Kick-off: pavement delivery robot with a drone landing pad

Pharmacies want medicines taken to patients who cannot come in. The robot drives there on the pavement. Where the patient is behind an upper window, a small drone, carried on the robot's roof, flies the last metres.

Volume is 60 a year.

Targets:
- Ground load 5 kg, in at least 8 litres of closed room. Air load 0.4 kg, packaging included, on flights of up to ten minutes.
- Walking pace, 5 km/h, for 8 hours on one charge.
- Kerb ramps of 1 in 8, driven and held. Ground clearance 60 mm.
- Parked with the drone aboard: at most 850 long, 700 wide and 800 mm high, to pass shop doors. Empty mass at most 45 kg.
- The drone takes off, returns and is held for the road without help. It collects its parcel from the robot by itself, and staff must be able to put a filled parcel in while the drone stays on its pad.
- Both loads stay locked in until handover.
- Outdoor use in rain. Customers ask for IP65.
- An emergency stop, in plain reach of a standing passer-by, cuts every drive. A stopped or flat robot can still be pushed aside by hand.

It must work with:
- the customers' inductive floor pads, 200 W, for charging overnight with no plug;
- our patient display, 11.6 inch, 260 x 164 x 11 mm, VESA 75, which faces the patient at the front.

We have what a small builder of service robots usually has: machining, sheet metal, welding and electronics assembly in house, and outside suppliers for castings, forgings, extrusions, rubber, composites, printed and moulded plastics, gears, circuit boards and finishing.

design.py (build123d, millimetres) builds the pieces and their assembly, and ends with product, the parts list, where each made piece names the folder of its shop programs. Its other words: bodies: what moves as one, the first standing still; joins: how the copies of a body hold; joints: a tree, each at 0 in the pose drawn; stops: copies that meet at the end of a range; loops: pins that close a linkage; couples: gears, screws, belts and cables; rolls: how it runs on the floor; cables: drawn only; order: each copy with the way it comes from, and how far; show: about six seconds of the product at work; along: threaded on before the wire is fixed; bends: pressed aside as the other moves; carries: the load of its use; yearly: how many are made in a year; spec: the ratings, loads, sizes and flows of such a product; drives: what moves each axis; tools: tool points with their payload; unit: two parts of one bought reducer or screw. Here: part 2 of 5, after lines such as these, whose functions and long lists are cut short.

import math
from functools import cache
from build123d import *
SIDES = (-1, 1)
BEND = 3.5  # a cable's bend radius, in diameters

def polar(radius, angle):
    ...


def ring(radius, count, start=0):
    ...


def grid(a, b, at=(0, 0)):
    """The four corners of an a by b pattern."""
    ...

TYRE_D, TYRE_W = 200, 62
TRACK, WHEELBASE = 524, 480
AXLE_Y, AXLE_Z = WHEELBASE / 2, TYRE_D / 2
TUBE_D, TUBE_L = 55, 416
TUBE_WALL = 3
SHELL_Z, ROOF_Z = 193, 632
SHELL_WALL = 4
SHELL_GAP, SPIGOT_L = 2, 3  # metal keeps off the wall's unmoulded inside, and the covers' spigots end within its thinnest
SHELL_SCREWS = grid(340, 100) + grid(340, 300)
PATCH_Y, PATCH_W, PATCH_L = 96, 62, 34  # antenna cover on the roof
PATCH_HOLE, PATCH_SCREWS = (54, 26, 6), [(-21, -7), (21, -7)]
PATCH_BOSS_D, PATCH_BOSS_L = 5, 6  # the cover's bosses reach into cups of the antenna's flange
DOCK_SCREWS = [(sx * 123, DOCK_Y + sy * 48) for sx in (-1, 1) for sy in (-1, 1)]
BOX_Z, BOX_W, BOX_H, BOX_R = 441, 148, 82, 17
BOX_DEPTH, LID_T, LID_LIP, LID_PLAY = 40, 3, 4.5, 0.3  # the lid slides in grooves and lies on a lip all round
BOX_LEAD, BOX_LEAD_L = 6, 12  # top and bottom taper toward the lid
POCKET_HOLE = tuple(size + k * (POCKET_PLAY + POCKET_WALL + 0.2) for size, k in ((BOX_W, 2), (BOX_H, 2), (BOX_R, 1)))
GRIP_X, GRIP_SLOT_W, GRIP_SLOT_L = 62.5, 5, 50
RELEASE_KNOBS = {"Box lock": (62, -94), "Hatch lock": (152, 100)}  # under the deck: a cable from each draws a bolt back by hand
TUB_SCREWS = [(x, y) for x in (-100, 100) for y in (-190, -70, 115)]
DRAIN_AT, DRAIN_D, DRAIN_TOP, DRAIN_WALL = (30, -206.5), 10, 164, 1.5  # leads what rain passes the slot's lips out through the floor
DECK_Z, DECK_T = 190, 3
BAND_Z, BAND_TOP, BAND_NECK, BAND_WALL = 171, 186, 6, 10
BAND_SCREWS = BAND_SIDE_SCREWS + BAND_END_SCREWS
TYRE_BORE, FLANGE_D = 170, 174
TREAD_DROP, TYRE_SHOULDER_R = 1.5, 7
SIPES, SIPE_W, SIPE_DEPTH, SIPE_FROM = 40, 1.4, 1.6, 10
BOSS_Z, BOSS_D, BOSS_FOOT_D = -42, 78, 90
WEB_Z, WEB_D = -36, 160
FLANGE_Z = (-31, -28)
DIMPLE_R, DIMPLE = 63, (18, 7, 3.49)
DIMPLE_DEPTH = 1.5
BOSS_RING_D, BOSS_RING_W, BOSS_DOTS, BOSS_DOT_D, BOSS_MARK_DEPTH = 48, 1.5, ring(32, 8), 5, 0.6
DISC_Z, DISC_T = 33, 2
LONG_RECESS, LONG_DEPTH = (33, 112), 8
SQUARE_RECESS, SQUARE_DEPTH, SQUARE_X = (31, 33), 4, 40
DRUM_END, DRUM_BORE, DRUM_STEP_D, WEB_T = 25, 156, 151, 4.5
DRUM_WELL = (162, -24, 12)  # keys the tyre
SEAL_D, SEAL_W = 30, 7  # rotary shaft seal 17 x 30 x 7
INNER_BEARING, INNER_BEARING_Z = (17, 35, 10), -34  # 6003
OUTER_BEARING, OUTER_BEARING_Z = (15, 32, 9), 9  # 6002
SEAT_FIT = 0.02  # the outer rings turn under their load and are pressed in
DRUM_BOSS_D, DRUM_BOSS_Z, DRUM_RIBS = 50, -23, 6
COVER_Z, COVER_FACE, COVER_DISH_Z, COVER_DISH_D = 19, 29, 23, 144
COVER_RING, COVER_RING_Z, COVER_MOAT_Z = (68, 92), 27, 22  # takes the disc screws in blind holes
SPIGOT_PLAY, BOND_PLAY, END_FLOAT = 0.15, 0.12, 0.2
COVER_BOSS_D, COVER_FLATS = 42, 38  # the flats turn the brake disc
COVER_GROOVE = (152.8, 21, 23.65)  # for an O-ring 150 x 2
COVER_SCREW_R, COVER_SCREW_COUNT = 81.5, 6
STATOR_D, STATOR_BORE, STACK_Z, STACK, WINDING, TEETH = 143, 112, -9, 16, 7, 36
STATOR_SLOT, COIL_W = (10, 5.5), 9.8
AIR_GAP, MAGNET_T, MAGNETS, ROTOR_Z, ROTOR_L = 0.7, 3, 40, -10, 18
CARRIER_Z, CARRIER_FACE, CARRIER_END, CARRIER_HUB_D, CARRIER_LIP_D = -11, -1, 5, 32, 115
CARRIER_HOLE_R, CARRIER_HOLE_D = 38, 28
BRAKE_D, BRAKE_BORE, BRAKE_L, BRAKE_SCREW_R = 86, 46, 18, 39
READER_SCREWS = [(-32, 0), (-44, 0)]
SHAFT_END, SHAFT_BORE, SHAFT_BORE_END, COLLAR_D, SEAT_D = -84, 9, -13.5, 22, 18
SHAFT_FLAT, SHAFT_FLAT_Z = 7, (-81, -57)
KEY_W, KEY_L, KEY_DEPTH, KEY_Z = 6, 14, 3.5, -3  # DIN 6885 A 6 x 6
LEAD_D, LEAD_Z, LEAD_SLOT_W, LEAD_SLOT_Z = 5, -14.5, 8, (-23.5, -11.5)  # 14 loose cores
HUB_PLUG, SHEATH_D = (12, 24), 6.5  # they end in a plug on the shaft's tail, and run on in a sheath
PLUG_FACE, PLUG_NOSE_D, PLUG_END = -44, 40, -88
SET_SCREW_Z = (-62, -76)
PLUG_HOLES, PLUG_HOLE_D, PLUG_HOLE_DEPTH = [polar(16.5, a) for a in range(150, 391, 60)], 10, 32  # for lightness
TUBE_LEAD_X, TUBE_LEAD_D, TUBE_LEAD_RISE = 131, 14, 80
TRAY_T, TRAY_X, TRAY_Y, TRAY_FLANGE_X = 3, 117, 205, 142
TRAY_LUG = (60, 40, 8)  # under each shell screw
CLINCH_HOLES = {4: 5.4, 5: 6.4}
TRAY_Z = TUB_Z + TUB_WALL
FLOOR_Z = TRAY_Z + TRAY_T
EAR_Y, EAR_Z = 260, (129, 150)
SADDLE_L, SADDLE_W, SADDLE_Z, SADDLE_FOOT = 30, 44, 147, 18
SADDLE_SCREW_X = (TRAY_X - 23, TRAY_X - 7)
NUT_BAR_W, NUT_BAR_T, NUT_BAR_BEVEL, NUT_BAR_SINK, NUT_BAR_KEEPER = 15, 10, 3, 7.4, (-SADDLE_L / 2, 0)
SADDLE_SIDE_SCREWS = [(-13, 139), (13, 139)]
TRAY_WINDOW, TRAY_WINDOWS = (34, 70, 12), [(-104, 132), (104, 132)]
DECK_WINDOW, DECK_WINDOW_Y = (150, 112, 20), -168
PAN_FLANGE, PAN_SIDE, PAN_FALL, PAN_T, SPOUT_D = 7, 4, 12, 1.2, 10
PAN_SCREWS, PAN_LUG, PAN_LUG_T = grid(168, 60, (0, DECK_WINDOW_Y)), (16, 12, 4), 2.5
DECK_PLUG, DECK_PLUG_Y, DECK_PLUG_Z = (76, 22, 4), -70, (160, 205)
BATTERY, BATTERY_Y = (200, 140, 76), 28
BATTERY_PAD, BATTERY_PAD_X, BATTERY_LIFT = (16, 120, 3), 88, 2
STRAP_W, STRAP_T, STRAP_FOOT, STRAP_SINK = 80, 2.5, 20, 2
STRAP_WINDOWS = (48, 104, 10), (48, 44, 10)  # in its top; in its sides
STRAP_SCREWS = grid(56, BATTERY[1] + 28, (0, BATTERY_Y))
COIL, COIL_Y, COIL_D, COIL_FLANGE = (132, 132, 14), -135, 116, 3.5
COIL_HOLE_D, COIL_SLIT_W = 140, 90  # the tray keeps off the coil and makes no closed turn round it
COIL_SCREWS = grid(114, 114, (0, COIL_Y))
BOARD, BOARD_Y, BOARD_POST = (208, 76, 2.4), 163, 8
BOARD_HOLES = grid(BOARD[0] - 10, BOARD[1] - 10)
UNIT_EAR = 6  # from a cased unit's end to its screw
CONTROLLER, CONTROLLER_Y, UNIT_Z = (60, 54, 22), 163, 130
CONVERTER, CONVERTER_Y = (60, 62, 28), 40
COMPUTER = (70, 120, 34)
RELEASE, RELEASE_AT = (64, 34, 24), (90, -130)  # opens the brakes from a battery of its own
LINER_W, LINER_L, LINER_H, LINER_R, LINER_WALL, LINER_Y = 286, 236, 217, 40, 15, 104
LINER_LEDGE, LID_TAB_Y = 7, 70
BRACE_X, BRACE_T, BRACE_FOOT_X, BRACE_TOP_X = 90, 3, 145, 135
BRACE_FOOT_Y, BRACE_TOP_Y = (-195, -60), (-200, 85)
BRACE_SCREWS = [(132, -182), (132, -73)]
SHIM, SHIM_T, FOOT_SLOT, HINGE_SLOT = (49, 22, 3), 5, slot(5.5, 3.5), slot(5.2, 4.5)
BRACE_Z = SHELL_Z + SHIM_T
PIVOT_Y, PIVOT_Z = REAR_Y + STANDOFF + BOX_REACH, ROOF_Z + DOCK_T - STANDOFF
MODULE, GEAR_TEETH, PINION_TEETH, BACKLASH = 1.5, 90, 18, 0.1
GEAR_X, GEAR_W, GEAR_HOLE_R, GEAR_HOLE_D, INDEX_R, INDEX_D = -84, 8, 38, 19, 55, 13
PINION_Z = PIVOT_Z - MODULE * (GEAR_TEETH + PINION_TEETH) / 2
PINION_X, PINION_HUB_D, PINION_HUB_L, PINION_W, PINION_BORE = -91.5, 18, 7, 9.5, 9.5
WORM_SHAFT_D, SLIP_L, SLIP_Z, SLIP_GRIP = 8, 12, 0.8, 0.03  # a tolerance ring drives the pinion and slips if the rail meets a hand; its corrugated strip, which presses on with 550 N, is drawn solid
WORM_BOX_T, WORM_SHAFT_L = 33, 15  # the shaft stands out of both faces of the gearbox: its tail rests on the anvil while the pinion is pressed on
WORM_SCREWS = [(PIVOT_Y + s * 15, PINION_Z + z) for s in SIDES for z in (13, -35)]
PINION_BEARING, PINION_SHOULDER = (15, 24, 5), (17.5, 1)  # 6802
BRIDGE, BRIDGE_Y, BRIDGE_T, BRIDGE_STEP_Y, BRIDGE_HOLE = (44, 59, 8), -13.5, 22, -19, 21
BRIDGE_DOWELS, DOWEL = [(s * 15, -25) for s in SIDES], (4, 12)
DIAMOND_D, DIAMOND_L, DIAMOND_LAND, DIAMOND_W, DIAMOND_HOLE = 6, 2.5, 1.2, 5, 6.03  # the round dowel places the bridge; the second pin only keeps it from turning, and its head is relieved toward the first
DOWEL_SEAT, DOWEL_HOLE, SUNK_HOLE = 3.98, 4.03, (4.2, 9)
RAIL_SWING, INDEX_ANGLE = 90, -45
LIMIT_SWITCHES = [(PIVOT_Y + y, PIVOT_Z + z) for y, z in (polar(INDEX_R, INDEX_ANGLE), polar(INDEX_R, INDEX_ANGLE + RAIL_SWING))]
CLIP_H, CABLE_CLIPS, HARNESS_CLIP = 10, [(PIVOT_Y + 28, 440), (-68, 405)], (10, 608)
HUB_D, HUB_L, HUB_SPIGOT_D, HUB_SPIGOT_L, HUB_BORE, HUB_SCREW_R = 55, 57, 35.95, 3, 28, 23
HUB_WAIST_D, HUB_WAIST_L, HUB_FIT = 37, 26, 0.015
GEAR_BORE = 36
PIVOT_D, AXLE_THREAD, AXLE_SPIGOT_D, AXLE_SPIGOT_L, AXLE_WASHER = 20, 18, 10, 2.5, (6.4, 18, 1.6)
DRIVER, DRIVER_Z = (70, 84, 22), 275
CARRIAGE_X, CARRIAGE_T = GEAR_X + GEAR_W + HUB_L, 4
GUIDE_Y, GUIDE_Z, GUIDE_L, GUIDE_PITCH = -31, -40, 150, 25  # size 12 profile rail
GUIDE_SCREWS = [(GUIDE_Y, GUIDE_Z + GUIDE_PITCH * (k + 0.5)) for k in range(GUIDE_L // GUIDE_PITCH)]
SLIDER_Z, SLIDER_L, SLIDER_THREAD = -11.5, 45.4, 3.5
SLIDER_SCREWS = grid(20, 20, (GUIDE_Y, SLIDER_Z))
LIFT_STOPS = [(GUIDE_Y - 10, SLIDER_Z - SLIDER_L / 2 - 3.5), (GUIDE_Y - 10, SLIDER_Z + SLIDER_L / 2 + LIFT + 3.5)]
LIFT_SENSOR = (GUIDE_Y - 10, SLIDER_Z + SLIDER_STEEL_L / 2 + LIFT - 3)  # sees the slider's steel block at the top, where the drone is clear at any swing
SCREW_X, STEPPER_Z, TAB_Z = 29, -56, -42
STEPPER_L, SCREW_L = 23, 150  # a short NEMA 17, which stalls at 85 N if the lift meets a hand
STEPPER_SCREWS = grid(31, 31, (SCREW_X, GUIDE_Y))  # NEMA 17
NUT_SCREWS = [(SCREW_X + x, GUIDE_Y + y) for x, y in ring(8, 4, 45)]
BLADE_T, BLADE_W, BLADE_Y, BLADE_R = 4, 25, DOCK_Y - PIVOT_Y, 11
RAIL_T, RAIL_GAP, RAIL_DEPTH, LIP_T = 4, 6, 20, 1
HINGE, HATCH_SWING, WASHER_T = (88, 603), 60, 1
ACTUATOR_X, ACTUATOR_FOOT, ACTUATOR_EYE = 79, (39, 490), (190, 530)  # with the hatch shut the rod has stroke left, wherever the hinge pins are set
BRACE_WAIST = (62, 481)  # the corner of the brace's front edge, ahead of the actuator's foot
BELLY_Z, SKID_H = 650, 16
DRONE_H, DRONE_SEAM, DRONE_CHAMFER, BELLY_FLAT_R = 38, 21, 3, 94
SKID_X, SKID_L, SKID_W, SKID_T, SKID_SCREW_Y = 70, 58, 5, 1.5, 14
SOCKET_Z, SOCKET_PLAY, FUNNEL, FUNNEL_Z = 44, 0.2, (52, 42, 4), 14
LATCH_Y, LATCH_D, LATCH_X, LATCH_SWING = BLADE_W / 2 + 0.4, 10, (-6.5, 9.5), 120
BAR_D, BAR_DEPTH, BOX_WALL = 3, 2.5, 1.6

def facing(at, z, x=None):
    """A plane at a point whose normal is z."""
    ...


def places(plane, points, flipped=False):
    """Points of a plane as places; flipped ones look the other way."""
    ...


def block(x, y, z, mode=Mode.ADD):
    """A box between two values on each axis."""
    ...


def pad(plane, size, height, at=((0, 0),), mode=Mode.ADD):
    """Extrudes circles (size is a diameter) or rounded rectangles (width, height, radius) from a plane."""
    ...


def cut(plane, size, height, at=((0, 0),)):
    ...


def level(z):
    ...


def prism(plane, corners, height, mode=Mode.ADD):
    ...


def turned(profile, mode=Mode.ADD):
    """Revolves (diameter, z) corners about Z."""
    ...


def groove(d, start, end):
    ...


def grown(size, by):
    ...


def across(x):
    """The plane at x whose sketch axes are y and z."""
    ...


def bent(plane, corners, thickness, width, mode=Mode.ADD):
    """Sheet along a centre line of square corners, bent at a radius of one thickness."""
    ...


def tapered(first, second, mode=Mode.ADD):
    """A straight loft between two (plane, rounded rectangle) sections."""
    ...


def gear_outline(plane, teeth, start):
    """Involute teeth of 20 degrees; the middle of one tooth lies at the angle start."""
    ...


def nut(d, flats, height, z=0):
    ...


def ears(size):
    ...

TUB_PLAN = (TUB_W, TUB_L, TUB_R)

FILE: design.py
@cache
def antenna():
    """Its flange bears under the roof."""
    with BuildPart() as part:
        pad(Plane.XY, (PATCH_W + 4, 10, 2), -2, [(0, PATCH_SCREWS[0][1])])
        pad(Plane.XY, (30, 24, 2), -6)
        pad(Plane.XY, PATCH_BOSS_D + 4, -5, PATCH_SCREWS)
        cut(Plane.XY, PATCH_BOSS_D + 0.6, -3, PATCH_SCREWS)
        cut(Plane.XY, 2.4, -5, PATCH_SCREWS)
    return part.part


def liner_skin(inset=0):
    with BuildPart() as skin:
        with BuildSketch(level(LINER_H)):
            RectangleRounded(*grown((LINER_W, LINER_L, LINER_R), -inset))
        extrude(amount=inset - LINER_H, taper=2)
        fillet(skin.edges().group_by(Axis.Z)[0], LINER_WALL + 5 - inset)
    return skin.part


LINER_MOUTH = grown((LINER_W, LINER_L, LINER_R), LINER_LEDGE - LINER_WALL)


@cache
def liner_room():
    """With the rebate for the lid."""
    with BuildPart() as room:
        add(liner_skin(LINER_WALL))
        with BuildSketch(level(LINER_H)):
            RectangleRounded(*LINER_MOUTH)
        extrude(amount=-LINER_WALL, taper=2)
    return room.part


@cache
def make_liner():
    with BuildPart() as liner:
        add(liner_skin())
        add(liner_room(), mode=Mode.SUBTRACT)
    return liner.part


@cache
def make_liner_lid():
    with BuildPart() as lid:
        pad(Plane.XY, grown(LINER_MOUTH, -1.2), LINER_WALL)
    return lid.part


@cache
def lid_tab():
    with BuildPart() as tab:
        prism(across(-10), [(-20, 0), (20, 0), (20, 1), (10, 1), (10, 9, 4), (-10, 9, 4), (-10, 1), (-20, 1)], 20)
        prism(across(-10), [(9, 1), (9, 8, 3), (-9, 8, 3), (-9, 1)], 20, Mode.SUBTRACT)
    return tab.part


# ---------------------------------------------------------------- wheels

PLUG_SHOULDER = (TUBE_L - TRACK) / 2
COVER_SCREWS = ring(COVER_SCREW_R, COVER_SCREW_COUNT)
DISC_SCREWS = ring(SQUARE_X, 2)
BRAKE_SCREWS = ring(BRAKE_SCREW_R, 3)
CARRIER_HOLES = ring(CARRIER_HOLE_R, 6, 30)
COLLAR_Z = INNER_BEARING_Z + INNER_BEARING[2]
SHAFT_SHOULDER, SHAFT_TIP = OUTER_BEARING_Z - END_FLOAT, OUTER_BEARING_Z + OUTER_BEARING[2]
TYRE_SEAT = [(TYRE_BORE, DRUM_END), (TYRE_BORE, DRUM_WELL[2] - 0.3), (DRUM_WELL[0], DRUM_WELL[2] - 1.3), (DRUM_WELL[0], DRUM_WELL[1] + 1.3), (TYRE_BORE, DRUM_WELL[1] + 0.3), (TYRE_BORE, FLANGE_Z[1])]
CLIP_GROOVE = (17, CARRIER_END, CARRIER_END + 1.3)  # DIN 471 18 x 1.2


@cache
def make_tyre():
    r, half, seat = TYRE_D / 2, TYRE_W / 2, FLANGE_D / 2 + 0.2
    with BuildPart() as tyre:
        with BuildSketch(Plane.XZ):
            with BuildLine():
                crown = ThreePointArc((r - 1.6 * TREAD_DROP, -half), (r, 0), (r - 1.6 * TREAD_DROP, half))
                Polyline(crown @ 1, (seat, half), (seat, DRUM_END), *[(d / 2, z) for d, z in TYRE_SEAT], (seat, FLANGE_Z[1]), (seat, -half), crown @ 0)
            make_face()
            fillet(vertices().group_by(Axis.X)[-1], TYRE_SHOULDER_R)
            with Locations((r, 0)):
                Rectangle(2 * SIPE_DEPTH, SIPE_W, mode=Mode.SUBTRACT)
        revolve(axis=Axis.Z)
        with BuildPart(mode=Mode.PRIVATE) as sipes:
            for side in SIDES:
                floor = [(r - SIPE_DEPTH - 0.2, SIPE_FROM), (r - SIPE_DEPTH - 2, half - 1.2, 6), (r - 11, half - 1.2), (r - 11, half + 1), (r + 1, half + 1), (r + 1, SIPE_FROM)]
                prism(Plane.XZ.offset(-SIPE_W / 2), [(u, side * v, *rest) for u, v, *rest in floor], SIPE_W)
        with PolarLocations(0, SIPES):
            add(sipes.part, mode=Mode.SUBTRACT)
    return tyre.part


DRUM_FACE = [(SEAL_D, BOSS_Z + 0.5), (SEAL_D + 1, BOSS_Z), (BOSS_D, BOSS_Z), (BOSS_FOOT_D, WEB_Z), (WEB_D, WEB_Z), (FLANGE_D, FLANGE_Z[0])]
DRUM_RIM = [(TYRE_BORE - 2, DRUM_END), (TYRE_BORE, DRUM_END - 1), (TYRE_BORE, FLANGE_Z[1]), (FLANGE_D, FLANGE_Z[1])]
DRUM_INSIDE = [(DRUM_BORE + 1.2, DRUM_END), (DRUM_BORE, DRUM_END - 1), (DRUM_BORE, ROTOR_Z), (DRUM_STEP_D, ROTOR_Z)]
DRUM_SEATS = [(INNER_BEARING[1] + 1, DRUM_BOSS_Z), (INNER_BEARING[1] - SEAT_FIT, DRUM_BOSS_Z - 0.5), (INNER_BEARING[1] - SEAT_FIT, INNER_BEARING_Z), (SEAL_D, INNER_BEARING_Z)]
DRUM_AS_CAST = [(DRUM_STEP_D - 1.5, WEB_Z + WEB_T, 4), (DRUM_BOSS_D + 1, WEB_Z + WEB_T, 3), (DRUM_BOSS_D, DRUM_BOSS_Z)]


def drum_ribs():
    floor = WEB_Z + WEB_T
    for k in range(DRUM_RIBS):
        angle = 360 * k / DRUM_RIBS
        prism(facing((*polar(DRUM_BOSS_D / 2 - 2, angle), 0), (*polar(1, angle), 0), (*polar(1, angle + 90), 0)),
              [(-5, floor - 1), (5, floor - 1), (5, floor), (2.6, floor, 2.5), (2, floor + 4.5, 1.5), (-2, floor + 4.5, 1.5), (-2.6, floor, 2.5), (-5, floor)], (DRUM_STEP_D - DRUM_BOSS_D) / 2 + 3)


@cache
def make_drum():
    with BuildPart() as drum:
        turned(DRUM_FACE + DRUM_RIM[::-1] + DRUM_INSIDE + DRUM_AS_CAST + DRUM_SEATS)
        groove(*DRUM_WELL)
        drum_ribs()
        for angle in range(0, 360, 90):
            cut(level(WEB_Z).rotated((0, 0, angle)), DIMPLE, DIMPLE_DEPTH, [(DIMPLE_R, 0)])
        turned([(BOSS_RING_D + s * BOSS_RING_W, BOSS_Z + z) for s, z in ((-1, 0), (1, 0), (1, BOSS_MARK_DEPTH), (-1, BOSS_MARK_DEPTH))], Mode.SUBTRACT)
        cut(level(BOSS_Z), BOSS_DOT_D, BOSS_MARK_DEPTH, BOSS_DOTS)
        cut(level(DRUM_END), 3, -10, COVER_SCREWS)
    return drum.part


COVER_OUTSIDE = [(COVER_BOSS_D - 2, OUTER_BEARING_Z), (COVER_BOSS_D, OUTER_BEARING_Z + 1), (COVER_BOSS_D, COVER_Z), (DRUM_BORE - 1.1, COVER_Z), (DRUM_BORE - SPIGOT_PLAY, COVER_Z + 0.5), (DRUM_BORE - SPIGOT_PLAY, DRUM_END), (FLANGE_D, DRUM_END)]
COVER_SEAT = [(OUTER_BEARING[1] + 1, OUTER_BEARING_Z), (OUTER_BEARING[1] - SEAT_FIT, OUTER_BEARING_Z + 0.5), (OUTER_BEARING[1] - SEAT_FIT, SHAFT_TIP), (25, SHAFT_TIP), (25, SHAFT_TIP + 2)]
COVER_DISH = [(COVER_DISH_D + 2, COVER_FACE), (COVER_DISH_D, COVER_FACE - 1), (COVER_DISH_D, COVER_RING_Z), (COVER_RING[0], COVER_RING_Z), (COVER_RING[0], COVER_DISH_Z)]
DISC_HOLE_DEPTH = COVER_RING_Z - COVER_Z - 1.6  # the drill's point stays clear of the sealed inside


@cache
def make_side_cover():
    with BuildPart() as cover:
        turned(COVER_OUTSIDE + [(FLANGE_D, COVER_FACE)] + COVER_DISH + [(0, COVER_DISH_Z), (0, SHAFT_TIP + 2)] + COVER_SEAT[::-1])
        groove(*COVER_GROOVE)
        turned([(COVER_RING[1], COVER_MOAT_Z), (COVER_DISH_D, COVER_MOAT_Z), (COVER_DISH_D, COVER_RING_Z), (COVER_RING[1], COVER_RING_Z)], Mode.SUBTRACT)
        for side in SIDES:
            block((side * COVER_FLATS / 2, side * COVER_BOSS_D), (-COVER_BOSS_D, COVER_BOSS_D), (0, COVER_Z - 3), Mode.SUBTRACT)
        with Locations(*[(x, y, COVER_FACE) for x, y in COVER_SCREWS]):
            CounterSinkHole(1.7, 3.4, counter_sink_angle=90)
        cut(level(COVER_RING_Z), 3, -DISC_HOLE_DEPTH, DISC_SCREWS)
    return cover.part


@cache
def make_wheel_disc():
    back = DISC_Z - DISC_T
    with BuildPart() as disc:
        turned([(0, DISC_Z), (FLANGE_D - 3, DISC_Z), (FLANGE_D, DISC_Z - 1.2), (FLANGE_D, COVER_FACE), (FLANGE_D - 4, COVER_FACE), (FLANGE_D - 4, back), (COVER_DISH_D - 0.6, back),
                (COVER_DISH_D - 0.6, COVER_DISH_Z + 3), (COVER_DISH_D - 4, COVER_DISH_Z + 3), (COVER_DISH_D - 4, back), (0, back)])
        tapered((level(back), (LONG_RECESS[0] + 2, LONG_RECESS[1] + 2, 3)), (level(COVER_DISH_Z + 0.3), (7, 12, 2)))
        tapered((level(DISC_Z), (*LONG_RECESS, 3)), (level(DISC_Z - LONG_DEPTH), (3, 6, 1)), Mode.SUBTRACT)
        for x, y in DISC_SCREWS:
            tapered((Plane((x, y, back)), (SQUARE_RECESS[0] + 2, SQUARE_RECESS[1] + 2, 3)), (Plane((x, y, COVER_RING_Z)), (10, 10, 2)))
            tapered((Plane((x, y, DISC_Z)), (*SQUARE_RECESS, 2.5)), (Plane((x, y, DISC_Z - SQUARE_DEPTH)), (7, 7, 1.5)), Mode.SUBTRACT)
        cut(level(COVER_RING_Z), 3.4, 6, DISC_SCREWS)
    return disc.part


LEAD_SLOT = (LEAD_SLOT_Z[1] - LEAD_SLOT_Z[0], LEAD_SLOT_W, LEAD_SLOT_W / 2 - 0.01)
SHAFT_TAIL = [(INNER_BEARING[0] - 1.6, SHAFT_END), (INNER_BEARING[0], SHAFT_END + 1.5), (INNER_BEARING[0], COLLAR_Z), (COLLAR_D, COLLAR_Z)]
SHAFT_NOSE = [(OUTER_BEARING[0] - 1.2, SHAFT_TIP), (OUTER_BEARING[0], SHAFT_TIP - 0.6), (OUTER_BEARING[0], SHAFT_SHOULDER), (SEAT_D - 1, SHAFT_SHOULDER), (SEAT_D - 0.02, SHAFT_SHOULDER - 0.5), (SEAT_D - 0.02, CARRIER_Z), (COLLAR_D, CARRIER_Z)]


def above(y):
    """The plane at y, seen from above a shaft that lies along z: its sketch axes are z and x."""
    return Plane((0, y, 0), x_dir=(0, 0, 1), z_dir=(0, 1, 0))


@cache
def make_hub_shaft():
    with BuildPart() as shaft:
        turned([(SHAFT_BORE, SHAFT_END)] + SHAFT_TAIL + SHAFT_NOSE[::-1] + [(0, SHAFT_TIP), (0, SHAFT_BORE_END + 0.18 * SHAFT_BORE), (SHAFT_BORE, SHAFT_BORE_END)])
        groove(*CLIP_GROOVE)
        block((-SEAT_D, SEAT_D), (SHAFT_FLAT, SEAT_D), SHAFT_FLAT_Z, Mode.SUBTRACT)
        cut(above(SEAT_D / 2 - KEY_DEPTH), (KEY_L, KEY_W, KEY_W / 2 - 0.01), 10, [(KEY_Z, 0)])
        cut(above(1), LEAD_SLOT, 12, [(sum(LEAD_SLOT_Z) / 2, 0)])
    return shaft.part


@cache
def lead_potting():
    """Fills the shaft's slot round the motor's lead."""
    bend = BEND * LEAD_D
    with BuildPart() as potting:
        pad(above(6), grown(LEAD_SLOT, -0.02), 4.2, [(sum(LEAD_SLOT_Z) / 2, 0)])
        with Locations(Plane((0, bend, LEAD_Z - bend), z_dir=(1, 0, 0))):
            Torus(bend, LEAD_D / 2 + 0.05, mode=Mode.SUBTRACT)
    return potting.part


CARRIER_OUTSIDE = [(CARRIER_HUB_D - 1, CARRIER_END), (CARRIER_HUB_D, CARRIER_END - 0.5), (CARRIER_HUB_D, CARRIER_FACE), (STATOR_BORE - 1.6, CARRIER_FACE), (STATOR_BORE - BOND_PLAY, CARRIER_FACE - 0.8), (STATOR_BORE - BOND_PLAY, STACK_Z), (CARRIER_LIP_D, STACK_Z)]
CARRIER_BORE = [(SEAT_D + 0.6, CARRIER_END), (SEAT_D, CARRIER_END - 0.3), (SEAT_D, CARRIER_Z)]
KEYWAY_TOP = SEAT_D / 2 + 2.8


@cache
def make_stator_carrier():
    with BuildPart() as carrier:
        turned(CARRIER_OUTSIDE + [(CARRIER_LIP_D, CARRIER_Z)] + CARRIER_BORE[::-1])
        block((-KEY_W / 2, KEY_W / 2), (0, KEYWAY_TOP), (CARRIER_Z, CARRIER_END), Mode.SUBTRACT)
        cut(level(CARRIER_Z), CARRIER_HOLE_D, CARRIER_FACE - CARRIER_Z, CARRIER_HOLES)
        cut(level(CARRIER_Z), 3, CARRIER_FACE - CARRIER_Z, BRAKE_SCREWS + READER_SCREWS)
    return carrier.part


@cache
def stator():
    """Laminations with 36 teeth; three Hall sensors lie between them."""
    with BuildPart() as stack:
        with BuildSketch(level(STACK_Z)):
            Circle(STATOR_D / 2)
            Circle(STATOR_BORE / 2, mode=Mode.SUBTRACT)
            with PolarLocations(STATOR_D / 2, TEETH):
                Rectangle(5, 2.5, mode=Mode.SUBTRACT)
            with PolarLocations(STATOR_D / 2 - 7, TEETH):
                Rectangle(*STATOR_SLOT, mode=Mode.SUBTRACT)
        extrude(amount=STACK)
    return stack.part


@cache
def winding():
    radii = (STATOR_D / 2 - 11.5, STATOR_D / 2 - 2.8)
    with BuildPart() as coils:
        with BuildSketch(level(STACK_Z - WINDING)):
            with PolarLocations(sum(radii) / 2, TEETH, 180 / TEETH):
                RectangleRounded(radii[1] - radii[0], COIL_W, 1.5)
        extrude(amount=STACK + 2 * WINDING)
        turned([(2 * radii[0] - 3, STACK_Z - WINDING), (2 * radii[0] + 4, STACK_Z - WINDING), (2 * radii[0] + 4, STACK_Z - 3), (2 * radii[0] - 3, STACK_Z - 3)])  # links between the coils
        add(stator(), mode=Mode.SUBTRACT)
    return coils.part


@cache
def rotor_ring():
    bore = STATOR_D / 2 + AIR_GAP
    with BuildPart() as rotor:
        with BuildSketch(level(ROTOR_Z)):
            Circle((DRUM_BORE - BOND_PLAY) / 2)
            Circle(bore, mode=Mode.SUBTRACT)
            with PolarLocations(bore, MAGNETS):
                Rectangle(2 * MAGNET_T, 2, mode=Mode.SUBTRACT)
        extrude(amount=ROTOR_L)
    return rotor.part


@cache
def encoder_ring():
    with BuildPart() as part:
        turned([(30, -1), (INNER_BEARING[1] - 0.1, -1), (INNER_BEARING[1] - 0.1, 0), (DRUM_BOSS_D, 0), (DRUM_BOSS_D, 2.5), (30, 2.5)])
    return part.part


@cache
def encoder_reader():
    with BuildPart() as reader:
        block((-49, -17), (-5, 5), (CARRIER_Z, CARRIER_Z - 3))
        block((-27, -17), (-5, 5), (CARRIER_Z, DRUM_BOSS_Z + 3))
        cut(level(CARRIER_Z), 3.2, -3, READER_SCREWS)
    return reader.part


BRAKE_DISC_Z = (OUTER_BEARING_Z + 1.5, OUTER_BEARING_Z + 5)


@cache
def brake_body():
    end = CARRIER_FACE + BRAKE_L
    with BuildPart() as brake:
        turned([(BRAKE_BORE, CARRIER_FACE), (BRAKE_D, CARRIER_FACE), (BRAKE_D, end), (BRAKE_BORE, end), (BRAKE_BORE, BRAKE_DISC_Z[1] + 0.1), (70, BRAKE_DISC_Z[1] + 0.1), (70, BRAKE_DISC_Z[0] - 0.1), (BRAKE_BORE, BRAKE_DISC_Z[0] - 0.1)])
        cut(level(CARRIER_FACE), 3.4, BRAKE_L, BRAKE_SCREWS)
        cut(level(end), 6, -4, BRAKE_SCREWS)
    return brake.part


@cache
def brake_disc():
    with BuildPart() as disc:
        with BuildSketch(level(BRAKE_DISC_Z[0])):
            Circle(COVER_BOSS_D / 2 + 0.05)
            Rectangle(COVER_FLATS + 0.1, 2 * COVER_BOSS_D, mode=Mode.INTERSECT)
        hole = extrude(amount=BRAKE_DISC_Z[1] - BRAKE_DISC_Z[0], mode=Mode.PRIVATE)
        pad(level(BRAKE_DISC_Z[0]), 68, BRAKE_DISC_Z[1] - BRAKE_DISC_Z[0])
        add(hole, mode=Mode.SUBTRACT)
    return disc.part


@cache
def shaft_seal():
    with BuildPart() as seal:
        turned([(18.5, 0), (SEAL_D, 0), (SEAL_D, SEAL_W), (27, SEAL_W), (27, 2), (21.5, 2), (21.5, 6), (18, 6), (17, 5)])
    return seal.part


@cache
def cover_ring():
    with BuildPart() as part:
        Torus(COVER_GROOVE[0] / 2 + 1, 1)
    return part.part


BAR_SCREWS = [(s * (TRAY_X + NUT_BAR_KEEPER[0]), 0) for s in SIDES]
LEAD_WAY, TUBE_LEADS = facing((0, 0, 0), (0, *polar(1, TUBE_LEAD_RISE))), [(s * TUBE_LEAD_X, 0) for s in SIDES]
PLUG_D = TUBE_D - 2 * TUBE_WALL - 0.25
PLUG_TAIL = [(PLUG_D - 2, PLUG_END), (PLUG_D, PLUG_END + 1), (PLUG_D, PLUG_SHOULDER), (TUBE_D, PLUG_SHOULDER)]
PLUG_NOSE = [(PLUG_NOSE_D, PLUG_FACE), (TUBE_D, PLUG_SHOULDER + 2)]
PLUG_BORE = [(INNER_BEARING[0] + 1.4, PLUG_FACE), (INNER_BEARING[0] + 0.03, PLUG_FACE - 0.7), (INNER_BEARING[0] + 0.03, SHAFT_END), (14, SHAFT_END)]


@cache
def make_axle_plug():
    with BuildPart() as plug:
        turned(PLUG_TAIL + PLUG_NOSE[::-1] + PLUG_BORE + [(14, PLUG_END)])
        cut(above(0), 8, TUBE_D, [(z, 0) for z in SET_SCREW_Z])
        cut(level(PLUG_END), PLUG_HOLE_D, PLUG_HOLE_DEPTH, PLUG_HOLES)
    return plug.part


@cache
def make_axle_tube():
    """Along x; the motor leads leave at its top, leaning to +y."""
    with BuildPart() as tube:
        pad(across(-TUBE_L / 2), TUBE_D, TUBE_L)
        cut(across(-TUBE_L / 2), TUBE_D - 2 * TUBE_WALL, TUBE_L)
        cut(Plane.XY, 6.6, TUBE_D, [(s * x, 0) for s in SIDES for x in SADDLE_SCREW_X])
        cut(Plane.XY, 8.2, -TUBE_D, [(s * (TRACK / 2 + z), 0) for s in SIDES for z in SET_SCREW_Z])
        cut(LEAD_WAY, TUBE_LEAD_D, TUBE_D, TUBE_LEADS)
        with Locations(*[(x, y, TUBE_D / 2) for x, y in BAR_SCREWS]):
            CounterSinkHole(1.7, NUT_BAR_SINK / 2, TUBE_WALL + 1, 90)
    return tube.part


@cache
def tube_grommet():
    """As it lies in the tube's curved wall; the tube's axis is x."""
    bore = TUBE_D - 2 * TUBE_WALL
    with BuildPart() as grommet:
        for outside, inside, rim in ((TUBE_D + 4, TUBE_D, 3), (bore, bore - 4, 1.2)):
            with BuildPart():
                pad(across(-TUBE_LEAD_D), outside, 2 * TUBE_LEAD_D)
                cut(across(-TUBE_LEAD_D), inside, 2 * TUBE_LEAD_D)
                pad(Plane.XY, TUBE_LEAD_D + rim, TUBE_D, mode=Mode.INTERSECT)
        pad(level(bore / 2 - 1.5), TUBE_LEAD_D - 0.1, TUBE_WALL + 2.5)
        cut(Plane.XY, SHEATH_D + 0.5, TUBE_D)
    return grommet.part


@cache
def hub_plug():
    """Mated; it follows the shaft out through the axle plug and is parted outside."""
    d, length = HUB_PLUG
    with BuildPart() as plug:
        turned([(0, 0), (d, 0), (d, 6 - length), (SHEATH_D + 1.5, -length), (0, -length)])
    return plug.part


# ---------------------------------------------------------------- frame

SADDLE_HOLES = [(x - TRAY_X, 0) for x in SADDLE_SCREW_X]

SADDLE_TAPS = [(y, z - AXLE_Z) for y, z in SADDLE_SIDE_SCREWS]
WALL_X = TRAY_X + TRAY_T
UNITS = {-1: [(CONTROLLER, -CONTROLLER_Y), (CONTROLLER, CONTROLLER_Y), (CONVERTER, -CONVERTER_Y), (CONVERTER, CONVERTER_Y)], 1: [(CONTROLLER, -CONTROLLER_Y), (CONTROLLER, CONTROLLER_Y), (COMPUTER, 0)]}
UNIT_SCREWS = {side: [(y, UNIT_Z + z) for size, y in UNITS[side] for z, _ in ears(size)] for side in SIDES}
EAR_SCREWS = [(s * AXLE_Y + y, z) for s in SIDES for y, z in SADDLE_SIDE_SCREWS]
STRAP_H = BATTERY_LIFT + BATTERY[2] - STRAP_SINK + STRAP_T
RELEASE_SCREWS = [(RELEASE_AT[0], RELEASE_AT[1] + y) for y, _ in ears(RELEASE)]
STUDS = STRAP_SCREWS + COIL_SCREWS + RELEASE_SCREWS
BOARD_SCREWS = [(x, y + BOARD_Y) for x, y in BOARD_HOLES]
FOOT_SCREWS = [(s * x, y) for s in SIDES for x, y in BRACE_SCREWS]
ALL_BAND_SCREWS = [(s * x, s * y) for s in (1, -1) for x, y in BAND_SCREWS]
DECK_PLUG_SCREWS = [(x, DECK_PLUG_Y) for x, _ in ears(DECK_PLUG)]


@cache
def make_saddle():
    """Its origin is on the tube's axis, in the face that meets the tray."""
    with BuildPart() as saddle:
        block((-SADDLE_L, 0), (-SADDLE_W / 2, SADDLE_W / 2), (SADDLE_FOOT, SADDLE_Z - AXLE_Z))
        cut(Plane.YZ, TUBE_D, -SADDLE_L)
        cut(Plane.XY, 6.6, SADDLE_Z, SADDLE_HOLES)
        cut(Plane.YZ, 5, -15, SADDLE_TAPS)
    return saddle.part


NUT_BAR_TOP, NUT_BAR_EDGE = [math.sqrt((TUBE_D / 2 - TUBE_WALL) ** 2 - y ** 2) for y in (NUT_BAR_W / 2 - NUT_BAR_BEVEL, NUT_BAR_W / 2)]
NUT_BAR_SECTION = [(s * y, z) for s in SIDES for y, z in [(NUT_BAR_W / 2, -NUT_BAR_T), (NUT_BAR_W / 2, NUT_BAR_EDGE - NUT_BAR_TOP), (NUT_BAR_W / 2 - NUT_BAR_BEVEL, 0)][::-s]]


@cache
def make_nut_bar():
    """Inside the axle tube, under a saddle, where a small screw keeps it; its top is z = 0 and its bevels lie on the bore."""
    with BuildPart() as bar:
        prism(across(-SADDLE_L), NUT_BAR_SECTION, SADDLE_L)
        cut(Plane.XY, 3, -NUT_BAR_T, [NUT_BAR_KEEPER])
        cut(Plane.XY, 6, -NUT_BAR_T, SADDLE_HOLES)
    return bar.part


@cache
def make_tray():
    low, high, wall = TRAY_Z + TRAY_T / 2, DECK_Z - TRAY_T / 2, TRAY_X + TRAY_T / 2
    with BuildPart() as tray:
        bent(Plane.XZ.offset(-TRAY_Y), [(-TRAY_FLANGE_X, high), (-wall, high), (-wall, low), (wall, low), (wall, high), (TRAY_FLANGE_X, high)], TRAY_T, 2 * TRAY_Y)
        for side in SIDES:
            plane = across(side * wall - TRAY_T / 2)
            for end in SIDES:
                prism(plane, [(end * TRAY_Y, EAR_Z[0] - 12), (end * (TRAY_Y + 16), EAR_Z[0]), (end * EAR_Y, EAR_Z[0], 4), (end * EAR_Y, EAR_Z[1], 4), (end * (TRAY_Y + 30), EAR_Z[1]), (end * TRAY_Y, EAR_Z[1] + 24)], TRAY_T)
            cut(plane, TRAY_WINDOW, TRAY_T, TRAY_WINDOWS)
            cut(plane, 5.5, TRAY_T, EAR_SCREWS)
            cut(plane, CLINCH_HOLES[4], TRAY_T, UNIT_SCREWS[side])
        cut(level(TRAY_Z), COIL_HOLE_D, TRAY_T, [(0, COIL_Y)])
        block((-COIL_SLIT_W / 2, COIL_SLIT_W / 2), (-TRAY_Y, COIL_Y), (TRAY_Z, FLOOR_Z), Mode.SUBTRACT)
        cut(level(TRAY_Z), (60, BATTERY[1] - 36, 10), TRAY_T, [(s * 48, BATTERY_Y) for s in SIDES])
        cut(level(TRAY_Z), CLINCH_HOLES[4], TRAY_T, TUB_SCREWS)
        cut(level(TRAY_Z), 4, TRAY_T, STUDS)
        cut(level(TRAY_Z), 4.2, TRAY_T, BOARD_SCREWS)
        pad(level(DECK_Z), TRAY_LUG, -TRAY_T, [(x - math.copysign(TRAY_LUG[0] / 2 - 14, x), y) for x, y in SHELL_SCREWS])
        cut(level(DECK_Z), 7, -TRAY_T, SHELL_SCREWS)
        cut(level(TRAY_Z), (BOARD[0] - 38, 50, 10), TRAY_T, [(0, BOARD_Y)])
    return tray.part


@cache
def make_deck():
    with BuildPart() as deck:
        pad(Plane.XY, grown(TUB_PLAN, -BAND_NECK), DECK_T)
        cut(Plane.XY, DECK_WINDOW, DECK_T, [(0, DECK_WINDOW_Y)])
        cut(Plane.XY, (100, 84, 16), DECK_T, grid(122, 104, (0, LINER_Y)))
        cut(Plane.XY, (100, 40, 16), DECK_T, [(s * 61, -22) for s in SIDES])
        cut(Plane.XY, grown(DECK_PLUG, 0.4), DECK_T, [(0, DECK_PLUG_Y)])
        cut(Plane.XY, 5, DECK_T, FOOT_SCREWS)
        cut(Plane.XY, 7, DECK_T, SHELL_SCREWS)
        cut(Plane.XY, 3, DECK_T, ALL_BAND_SCREWS + DECK_PLUG_SCREWS + PAN_SCREWS)
        cut(Plane.XY, 6, DECK_T, RELEASE_KNOBS.values())
    return deck.part


@cache
def make_drain_pan():
    """Closes the deck's window under the slot, and comes off to give a way to the rail drive and the box's lock; its origin is the window's middle, under the deck."""
    spout, throat = (DRAIN_AT[0], DRAIN_AT[1] - DECK_WINDOW_Y), (SPOUT_D, SPOUT_D, SPOUT_D / 2 - 0.1)
    floor, screws = -PAN_SIDE - PAN_FALL, [(x, y - DECK_WINDOW_Y) for x, y in PAN_SCREWS]
    with BuildPart() as pan:
        pad(Plane.XY, grown(DECK_WINDOW, PAN_FLANGE), -PAN_T)
        pad(Plane.XY, PAN_LUG, -PAN_LUG_T, [(x - math.copysign(3, x), y) for x, y in screws])
        cut(Plane.XY, 3.4, -PAN_LUG_T, screws)
        pad(Plane.XY, grown(DECK_WINDOW, PAN_T), -PAN_SIDE - PAN_T)
        tapered((level(-PAN_SIDE - PAN_T), grown(DECK_WINDOW, PAN_T)), (Plane((*spout, floor - PAN_T)), grown(throat, PAN_T)))
        pad(level(floor), SPOUT_D, DRAIN_TOP - 4 - DECK_Z - floor, [spout])
        cut(Plane.XY, DECK_WINDOW, -PAN_SIDE)
        tapered((level(-PAN_SIDE), DECK_WINDOW), (Plane((*spout, floor)), throat), Mode.SUBTRACT)
        cut(level(floor), SPOUT_D - 2 * DRAIN_WALL, -DECK_Z, [spout])
    return pan.part


@cache
def deck_plug():
    """Mated; its flange lies on the deck, at z = 0."""
    with BuildPart() as plug:
        pad(level(DECK_PLUG_Z[0] - SHELL_Z), DECK_PLUG, DECK_PLUG_Z[1] - DECK_PLUG_Z[0])
        pad(Plane.XY, (DECK_PLUG[0] + 4 * UNIT_EAR, DECK_PLUG[1] + 8, 4), 2)
        cut(Plane.XY, 3.4, 2, ears(DECK_PLUG))
    return plug.part


@cache
def make_battery_strap():
    y, top = BATTERY[1] / 2 + 0.5 + STRAP_T / 2, STRAP_H - STRAP_T / 2
    with BuildPart() as strap:
        bent(across(-STRAP_W / 2), [(-y - STRAP_FOOT, STRAP_T / 2), (-y, STRAP_T / 2), (-y, top), (y, top), (y, STRAP_T / 2), (y + STRAP_FOOT, STRAP_T / 2)], STRAP_T, STRAP_W)
        cut(Plane.XY, 4.5, STRAP_T, [(x, v - BATTERY_Y) for x, v in STRAP_SCREWS])
        cut(level(STRAP_H), STRAP_WINDOWS[0], -STRAP_T)
        cut(Plane.XZ.offset(-BATTERY[1]), STRAP_WINDOWS[1], 2 * BATTERY[1], [(0, STRAP_H / 2)])
    return strap.part


@cache
def battery():
    with BuildPart() as pack:
        pad(Plane.XY, (*BATTERY[:2], 6), BATTERY[2])
        fillet(pack.edges().group_by(Axis.Z)[-1], 5)
        block((-STRAP_W / 2 - 0.3, STRAP_W / 2 + 0.3), (-BATTERY[1], BATTERY[1]), (BATTERY[2] - STRAP_SINK, BATTERY[2]), Mode.SUBTRACT)
        chamfer([e for e in pack.edges().filter_by(Axis.X) if abs(e.center().Z - BATTERY[2] + STRAP_SINK) < 0.01], 1.8)
        for end in SIDES:
            block((-94, -60), (end * BATTERY[1] / 2, end * (BATTERY[1] / 2 + 8)), (47, 59))  # keyed sockets: load in front, charge and main switch behind
    return pack.part


@cache
def charging_receiver():
    with BuildPart() as receiver:
        pad(Plane.XY, (*COIL[:2], 6), COIL_FLANGE)
        pad(level(0.3 - TRAY_T), COIL_D, COIL[2] + TRAY_T - 0.3)
        block((-30, 30), (-22, 22), (COIL[2], COIL[2] + 16))  # its rectifier and charger
        cut(Plane.XY, 4.5, COIL_FLANGE, [(x, y - COIL_Y) for x, y in COIL_SCREWS])
    return receiver.part


@cache
def make_power_board():
    with BuildPart() as board:
        pad(Plane.XY, (*BOARD[:2], 3), BOARD[2])
        cut(Plane.XY, 3.2, BOARD[2], BOARD_HOLES)
    return board.part


# ---------------------------------------------------------------- roof braces, rail drive and lift

BRACE_TOP = ROOF_Z - SHELL_WALL - SHELL_GAP
BRACE_TOP_SCREWS = [(x, y) for x, y in DOCK_SCREWS if x > 0]
DRIVER_SCREWS = [(PIVOT_Y, DRIVER_Z + z) for z, _ in ears(DRIVER)]
HUB_SCREWS = ring(HUB_SCREW_R, 4, 45)
GEAR_HOLES = ring(GEAR_HOLE_R, 6)
BLADE_TIP = BELLY_Z + SOCKET_Z - PIVOT_Z
LATCH_NOTCH = (BLADE_Y + LATCH_Y, BELLY_Z + DRONE_SEAM - PIVOT_Z)
GEAR_INDEX = [polar(INDEX_R, INDEX_ANGLE)]
MOTOR_SCREWS = [(y - PIVOT_Y, z - PINION_Z) for y, z in WORM_SCREWS]
BRACE_DOWELS = [(PIVOT_Y + y, PINION_Z + z) for y, z in BRIDGE_DOWELS]
PINION_END = PINION_HUB_L + PINION_W + PINION_SHOULDER[1]
BRIDGE_RELIEF = PINION_X + PINION_END + BRACE_X
PINION_JOURNAL = [(PINION_BEARING[0] - 1, PINION_END + PINION_BEARING[2]), (PINION_BEARING[0], PINION_END + PINION_BEARING[2] - 0.5), (PINION_BEARING[0], PINION_END), (PINION_SHOULDER[0], PINION_END),
                  (PINION_SHOULDER[0], PINION_HUB_L + PINION_W)]
PINION_START = 90 + 180 / PINION_TEETH


@cache
def brace():
    """The right-hand brace, without the holes that differ from the left."""
    web, low, high = BRACE_X + BRACE_T / 2, BRACE_Z + BRACE_T / 2, BRACE_TOP - BRACE_T / 2
    foot, head = BRACE_Z + 2 * BRACE_T, BRACE_TOP - 2 * BRACE_T
    (rear, front), (top_rear, top_front) = BRACE_FOOT_Y, BRACE_TOP_Y
    with BuildPart() as part:
        prism(across(BRACE_X), [(rear, foot), (front, foot), (front, 432, 20), (*BRACE_WAIST, 12), (HINGE[0] + 16, HINGE[1] - 20, 12), (HINGE[0] + 16, HINGE[1] + 4, 6),
                                (top_front, head - 2), (top_front, head), (top_rear, head), (top_rear, head - 30), (rear, head - 60)], BRACE_T)
        bent(Plane.XZ.offset(-front), [(web, foot + 5), (web, low), (BRACE_FOOT_X, low)], BRACE_T, front - rear)
        bent(Plane.XZ.offset(-top_front), [(web, head - 1), (web, high), (BRACE_TOP_X, high)], BRACE_T, top_front - top_rear)
        cut(across(BRACE_X), (90, 56, 14), BRACE_T, [(PIVOT_Y, 568)])
        cut(across(BRACE_X), (64, 42, 14), BRACE_T, [(PIVOT_Y - 13, 503)])
        prism(across(BRACE_X), [(-55, 596, 12), (-55, 458, 12), (22, 500, 12), (62, 596, 12)], BRACE_T, Mode.SUBTRACT)
        cut(across(BRACE_X), AXLE_SPIGOT_D, BRACE_T, [(PIVOT_Y, PIVOT_Z)])
        cut(across(BRACE_X), HINGE_SLOT, BRACE_T, [HINGE])
        cut(level(BRACE_Z), (FOOT_SLOT[1], FOOT_SLOT[0], FOOT_SLOT[2]), BRACE_T, BRACE_SCREWS)
        cut(level(BRACE_TOP), CLINCH_HOLES[5], -BRACE_T, BRACE_TOP_SCREWS)
    return part.part


@cache
def make_right_brace():
    with BuildPart() as part:
        add(brace())
        cut(across(BRACE_X), CLINCH_HOLES[4], BRACE_T, DRIVER_SCREWS)
        cut(across(BRACE_X), CLINCH_HOLES[5], BRACE_T, [ACTUATOR_FOOT])
        cut(across(BRACE_X), (84, 70, 14), BRACE_T, [(PIVOT_Y, 376)])
    return part.part


@cache
def make_left_brace():
    with BuildPart() as part:
        add(mirror(brace(), Plane.YZ, mode=Mode.PRIVATE))
        cut(across(-BRACE_X), PINION_HUB_D + 2, -BRACE_T, [(PIVOT_Y, PINION_Z)])
        cut(across(-BRACE_X), 4.5, -BRACE_T, WORM_SCREWS[1::2])
        with Locations(*places(across(-BRACE_X), WORM_SCREWS[::2])):
            CounterSinkHole(SUNK_HOLE[0] / 2, SUNK_HOLE[1] / 2, BRACE_T, 90)  # sunk heads centre the motor
        cut(across(-BRACE_X), DOWEL_HOLE, -BRACE_T, BRACE_DOWELS[:1])
        cut(across(-BRACE_X), DIAMOND_HOLE, -BRACE_T, BRACE_DOWELS[1:])
        cut(across(-BRACE_X), 8.4, -BRACE_T, LIMIT_SWITCHES)
        cut(across(-BRACE_X), (84, 90, 14), -BRACE_T, [(PIVOT_Y, 270)])
    return part.part


@cache
def make_brace_shim():
    """Cut from the sheet that the measured shell asks for; its origin is the stud."""
    with BuildPart() as shim:
        pad(Plane.XY, SHIM, SHIM_T, [(BRACE_FOOT_X - BRACE_SCREWS[0][0] - SHIM[0] / 2, 0)])
        cut(Plane.XY, FOOT_SLOT[1], SHIM_T)
    return shim.part


AXLE_SHOULDER = CARRIAGE_X + HUB_SPIGOT_L
AXLE_CLIP = GEAR_X + GEAR_W - HUB_SPIGOT_L
AXLE_GROOVE = (14.3, AXLE_CLIP - 1.1, AXLE_CLIP)  # DIN 471 15 x 1
AXLE_TIP = BRACE_X + AXLE_SPIGOT_L
AXLE_SPIGOT = [(AXLE_SPIGOT_D - 0.8, AXLE_TIP), (AXLE_SPIGOT_D - 0.03, AXLE_TIP - 0.4), (AXLE_SPIGOT_D - 0.03, BRACE_X)]
AXLE_JOURNAL = [(d, -z) for d, z in AXLE_SPIGOT] + [(OUTER_BEARING[0] - 0.8, -BRACE_X), (OUTER_BEARING[0], 0.6 - BRACE_X), (OUTER_BEARING[0], AXLE_SHOULDER), (PIVOT_D, AXLE_SHOULDER)]
AXLE_END = AXLE_SPIGOT + [(PIVOT_D - 1.2, BRACE_X), (PIVOT_D, BRACE_X - 0.6)]


@cache
def make_pivot_axle():
    with BuildPart() as axle:
        turned([(0, -AXLE_TIP)] + AXLE_JOURNAL + AXLE_END[::-1] + [(0, AXLE_TIP)])
        groove(*AXLE_GROOVE)
        for side in SIDES:
            cut(level(side * AXLE_TIP), 6, -side * AXLE_THREAD)
    return axle.part


HUB_END = HUB_L / 2 + HUB_SPIGOT_L
HUB_OUTSIDE = [(HUB_SPIGOT_D - 1, HUB_END), (HUB_SPIGOT_D, HUB_END - 0.5), (HUB_SPIGOT_D, HUB_L / 2), (HUB_D - 1, HUB_L / 2), (HUB_D, HUB_L / 2 - 0.5)]
HUB_SEAT = [(OUTER_BEARING[1] + 0.8, HUB_END), (OUTER_BEARING[1] - HUB_FIT, HUB_END - 0.4), (OUTER_BEARING[1] - HUB_FIT, HUB_END - OUTER_BEARING[2]), (HUB_BORE, HUB_END - OUTER_BEARING[2])]


@cache
def make_carriage_hub():
    half = HUB_SEAT[::-1] + HUB_OUTSIDE
    with BuildPart() as hub:
        turned(half + [(d, -z) for d, z in half[::-1]])
        groove(HUB_WAIST_D, -HUB_WAIST_L / 2, HUB_WAIST_L / 2)
        for side in SIDES:
            cut(level(side * HUB_L / 2), 4, -side * 12, HUB_SCREWS)
    return hub.part


@cache
def make_rail_gear():
    with BuildPart() as gear:
        extrude(gear_outline(Plane.XY, GEAR_TEETH, -90), amount=GEAR_W, dir=(0, 0, 1))
        cut(Plane.XY, GEAR_BORE, GEAR_W)
        cut(Plane.XY, 4.5, GEAR_W, HUB_SCREWS)
        cut(Plane.XY, GEAR_HOLE_D, GEAR_W, GEAR_HOLES)
        cut(Plane.XY, INDEX_D, GEAR_W, GEAR_INDEX)  # the limit switches see this hole
    return gear.part


@cache
def make_pinion():
    with BuildPart() as pinion:
        pad(Plane.XY, PINION_HUB_D, PINION_HUB_L)
        extrude(gear_outline(level(PINION_HUB_L), PINION_TEETH, PINION_START), amount=PINION_W, dir=(0, 0, 1))
        turned(PINION_JOURNAL + [(0, PINION_JOURNAL[-1][1]), (0, PINION_JOURNAL[0][1])])
        cut(Plane.XY, PINION_BORE, PINION_JOURNAL[0][1])
    return pinion.part


@cache
def make_pinion_bridge():
    """Carries the pinion's far end, so that the mesh does not bend the motor's shaft."""
    with BuildPart() as bridge:
        pad(Plane.XY, BRIDGE, BRIDGE_T, [(0, BRIDGE_Y)])
        block((-BRIDGE[0], BRIDGE[0]), (BRIDGE_STEP_Y, BRIDGE[1]), (0, BRIDGE_RELIEF), Mode.SUBTRACT)
        cut(Plane.XY, PINION_BEARING[1] + 0.04, BRIDGE_RELIEF + PINION_BEARING[2])
        cut(Plane.XY, BRIDGE_HOLE, BRIDGE_T)
        cut(Plane.XY, 4.5, BRIDGE_T, MOTOR_SCREWS[1::2])
        cut(Plane.XY, DOWEL_SEAT, BRIDGE_T, BRIDGE_DOWELS)
    return bridge.part


@cache
def diamond_pin():
    """The head's shoulder lies on z = 0 and its two lands look along y; it is shut in between bridge and motor."""
    land = (DIAMOND_LAND / 2, math.sqrt(DIAMOND_D ** 2 - DIAMOND_LAND ** 2) / 2)
    with BuildPart() as pin:
        pad(Plane.XY, DIAMOND_D, -DIAMOND_L)
        for side in SIDES:
            corners = [(DIAMOND_W / 2, 0), land, (DIAMOND_D, DIAMOND_D), (DIAMOND_D, -DIAMOND_D), (land[0], -land[1])]
            prism(Plane.XY, [(side * x, side * y) for x, y in corners], -DIAMOND_L, Mode.SUBTRACT)
        pad(Plane.XY, DOWEL[0], DOWEL[1] - DIAMOND_L)
    return pin.part


@cache
def cable_clip(d):
    """The cable runs along y."""
    with BuildPart() as clip:
        pad(Plane.XY, (12, 12, 2), 1.5)
        block((-d / 2 - 1.5, d / 2 + 1.5), (-3, 3), (0, CLIP_H + d / 2 + 1))
        cut(Plane.XZ.offset(-3), d + 0.2, 6, [(0, CLIP_H)])
        block((-0.35 * d, 0.35 * d), (-3, 3), (CLIP_H, CLIP_H + d), Mode.SUBTRACT)
    return clip.part


@cache
def worm_motor():
    """58 x 40 gearbox; its face lies on z = 0 and its motor hangs toward -y."""
    with BuildPart() as motor:
        pad(Plane.XY, (40, 58, 3), -WORM_BOX_T, [(0, -11)])
        pad(Plane.XY, 13, 1)
        pad(Plane.XZ.offset(40), 31.5, 52, [(0, -WORM_BOX_T / 2)])
        pad(Plane.XZ.offset(92), 28, 14, [(0, -WORM_BOX_T / 2)])  # encoder cap with its socket
        cut(level(1), WORM_SHAFT_D + 0.1, -WORM_BOX_T - 1)
        cut(Plane.XY, 4, -6, MOTOR_SCREWS)
    return motor.part


@cache
def worm_shaft():
    with BuildPart() as shaft:
        pad(level(WORM_SHAFT_L), WORM_SHAFT_D, -WORM_BOX_T - 2 * WORM_SHAFT_L)
        chamfer(shaft.edges().filter_by(GeomType.CIRCLE), 0.4)
    return shaft.part


@cache
def limit_switch():
    with BuildPart() as switch:
        turned([(0, 5), (8, 5), (8, -BRACE_T), (14, -BRACE_T), (14, -BRACE_T - 4), (8, -BRACE_T - 4), (8, -25), (0, -25)])
    return switch.part


@cache
def lift_sensor():
    """With its lock nut, which lies on z = 0."""
    with BuildPart() as sensor:
        turned([(0, CARRIAGE_T + 2.2), (5, CARRIAGE_T + 2.2), (5, -18), (0, -18)])
        add(nut(4, 7, 2.5, -2.5))
    return sensor.part


@cache
def make_carriage():
    """Its origin is the pivot."""
    heel, top = STEPPER_Z + 2 * CARRIAGE_T, GUIDE_Z + GUIDE_L
    web, shelf = CARRIAGE_X + CARRIAGE_T / 2, STEPPER_Z + CARRIAGE_T / 2
    with BuildPart() as carriage:
        prism(across(CARRIAGE_X), [(GUIDE_Y - 23, heel), (GUIDE_Y + 23, heel), (GUIDE_Y + 23, heel + 8), (28, -26, 10), (28, 26, 10), (GUIDE_Y + 14, 50, 20), (GUIDE_Y + 14, top + 1, 4), (GUIDE_Y - 17, top + 1, 4), (GUIDE_Y - 23, heel + 8)], CARRIAGE_T)
        bent(Plane.XZ.offset(-GUIDE_Y - 23), [(web, heel + 4), (web, shelf), (SCREW_X + 23, shelf)], CARRIAGE_T, 46)
        cut(across(CARRIAGE_X), GEAR_BORE + 0.2, CARRIAGE_T)
        cut(across(CARRIAGE_X), 4.5, CARRIAGE_T, HUB_SCREWS)
        cut(across(CARRIAGE_X), 3, CARRIAGE_T, GUIDE_SCREWS)
        cut(across(CARRIAGE_X), 4, CARRIAGE_T, LIFT_STOPS)
        cut(across(CARRIAGE_X), 5, CARRIAGE_T, [LIFT_SENSOR])
        cut(level(STEPPER_Z), 22.3, CARRIAGE_T, [(SCREW_X, GUIDE_Y)])
        cut(level(STEPPER_Z), 3.4, CARRIAGE_T, STEPPER_SCREWS)
    return carriage.part


@cache
def make_blade():
    """Its origin is the pivot."""
    heel, rear, front = TAB_Z + 2 * BLADE_T, BLADE_Y - BLADE_W / 2, BLADE_Y + BLADE_W / 2
    with BuildPart() as blade:
        prism(across(-BLADE_T / 2), [(GUIDE_Y - 15, heel), (GUIDE_Y + 15, heel), (GUIDE_Y + 15, 8, 6), (front, 22, 6), (front, BLADE_TIP, BLADE_R), (rear, BLADE_TIP, BLADE_R),
                                     (rear, 44, 10), (GUIDE_Y - 15, 10, 10)], BLADE_T)
        bent(Plane.XZ.offset(-GUIDE_Y - 15), [(0, heel + 4), (0, TAB_Z + BLADE_T / 2), (SCREW_X + 15, TAB_Z + BLADE_T / 2)], BLADE_T, 30)
        cut(across(-BLADE_T / 2), 3.4, BLADE_T, SLIDER_SCREWS)
        cut(across(-BLADE_T / 2), LATCH_D + 0.5, BLADE_T, [LATCH_NOTCH])
        cut(level(TAB_Z), 10.5, BLADE_T, [(SCREW_X, GUIDE_Y)])
        cut(level(TAB_Z), 3, BLADE_T, NUT_SCREWS)
    return blade.part


GUIDE_X = CARRIAGE_X + CARRIAGE_T
GUIDE_SECTION = [(-6, 0), (6, 0), (6, 4.5), (5, 5.5), (6, 6.5), (6, 8), (-6, 8), (-6, 6.5), (-5, 5.5), (-6, 4.5)]


@cache
def guide_rail():
    with BuildPart() as rail:
        prism(level(GUIDE_Z), [(GUIDE_X + h, GUIDE_Y + w) for w, h in GUIDE_SECTION], GUIDE_L)
        cut(across(GUIDE_X), 3.5, 8, GUIDE_SCREWS)
        cut(across(GUIDE_X + 8), 6, -4.5, GUIDE_SCREWS)
    return rail.part


@cache
def guide_slider():
    with BuildPart() as slider:
        block((GUIDE_X + 3, GUIDE_X + 13), (GUIDE_Y - 13.5, GUIDE_Y + 13.5), (SLIDER_Z - SLIDER_L / 2, SLIDER_Z + SLIDER_L / 2))
        prism(level(GUIDE_Z), [(GUIDE_X + h + 0.05 * (h == 8), GUIDE_Y + w + math.copysign(0.05, w)) for w, h in GUIDE_SECTION], GUIDE_L, Mode.SUBTRACT)
        cut(across(GUIDE_X + 13), 3, -SLIDER_THREAD, SLIDER_SCREWS)
    return slider.part


@cache
def stepper():
    with BuildPart() as motor:
        pad(Plane.XY, (42.3, 42.3, 5), -STEPPER_L)
        pad(Plane.XY, 22, 2)
        block((21, 26), (-8, 8), (1 - STEPPER_L, 10 - STEPPER_L))  # socket
        cut(level(2), 8.1, 2 - STEPPER_L)
        cut(Plane.XY, 3, -4.5, grid(31, 31))
    return motor.part


@cache
def lead_nut():
    with BuildPart() as part:
        turned([(8, -3.5), (22, -3.5), (22, 0), (10.2, 0), (10.2, 11.5), (8, 11.5)])
        cut(Plane.XY, 3.4, -3.5, ring(8, 4, 45))
    return part.part


# ---------------------------------------------------------------- rails, dock, pocket and box

POCKET_BACK = BOX_DEPTH
POCKET_TOP = BOX_Z + POCKET_HOLE[1] / 2
LUG_X, LUG_T = RAIL_GAP / 2 + RAIL_T, 4
CONTACTS = [(s * SKID_X, (SKID_L - SKID_T) / 2) for s in SIDES]
BOX, LID, GRIP_SLOT = (BOX_W, BOX_H, BOX_R), (BOX_W, BOX_H - 2 * BOX_LEAD, BOX_R), (GRIP_SLOT_W, GRIP_SLOT_L, 2)
LID_Z = BOX_WALL - BOX_DEPTH
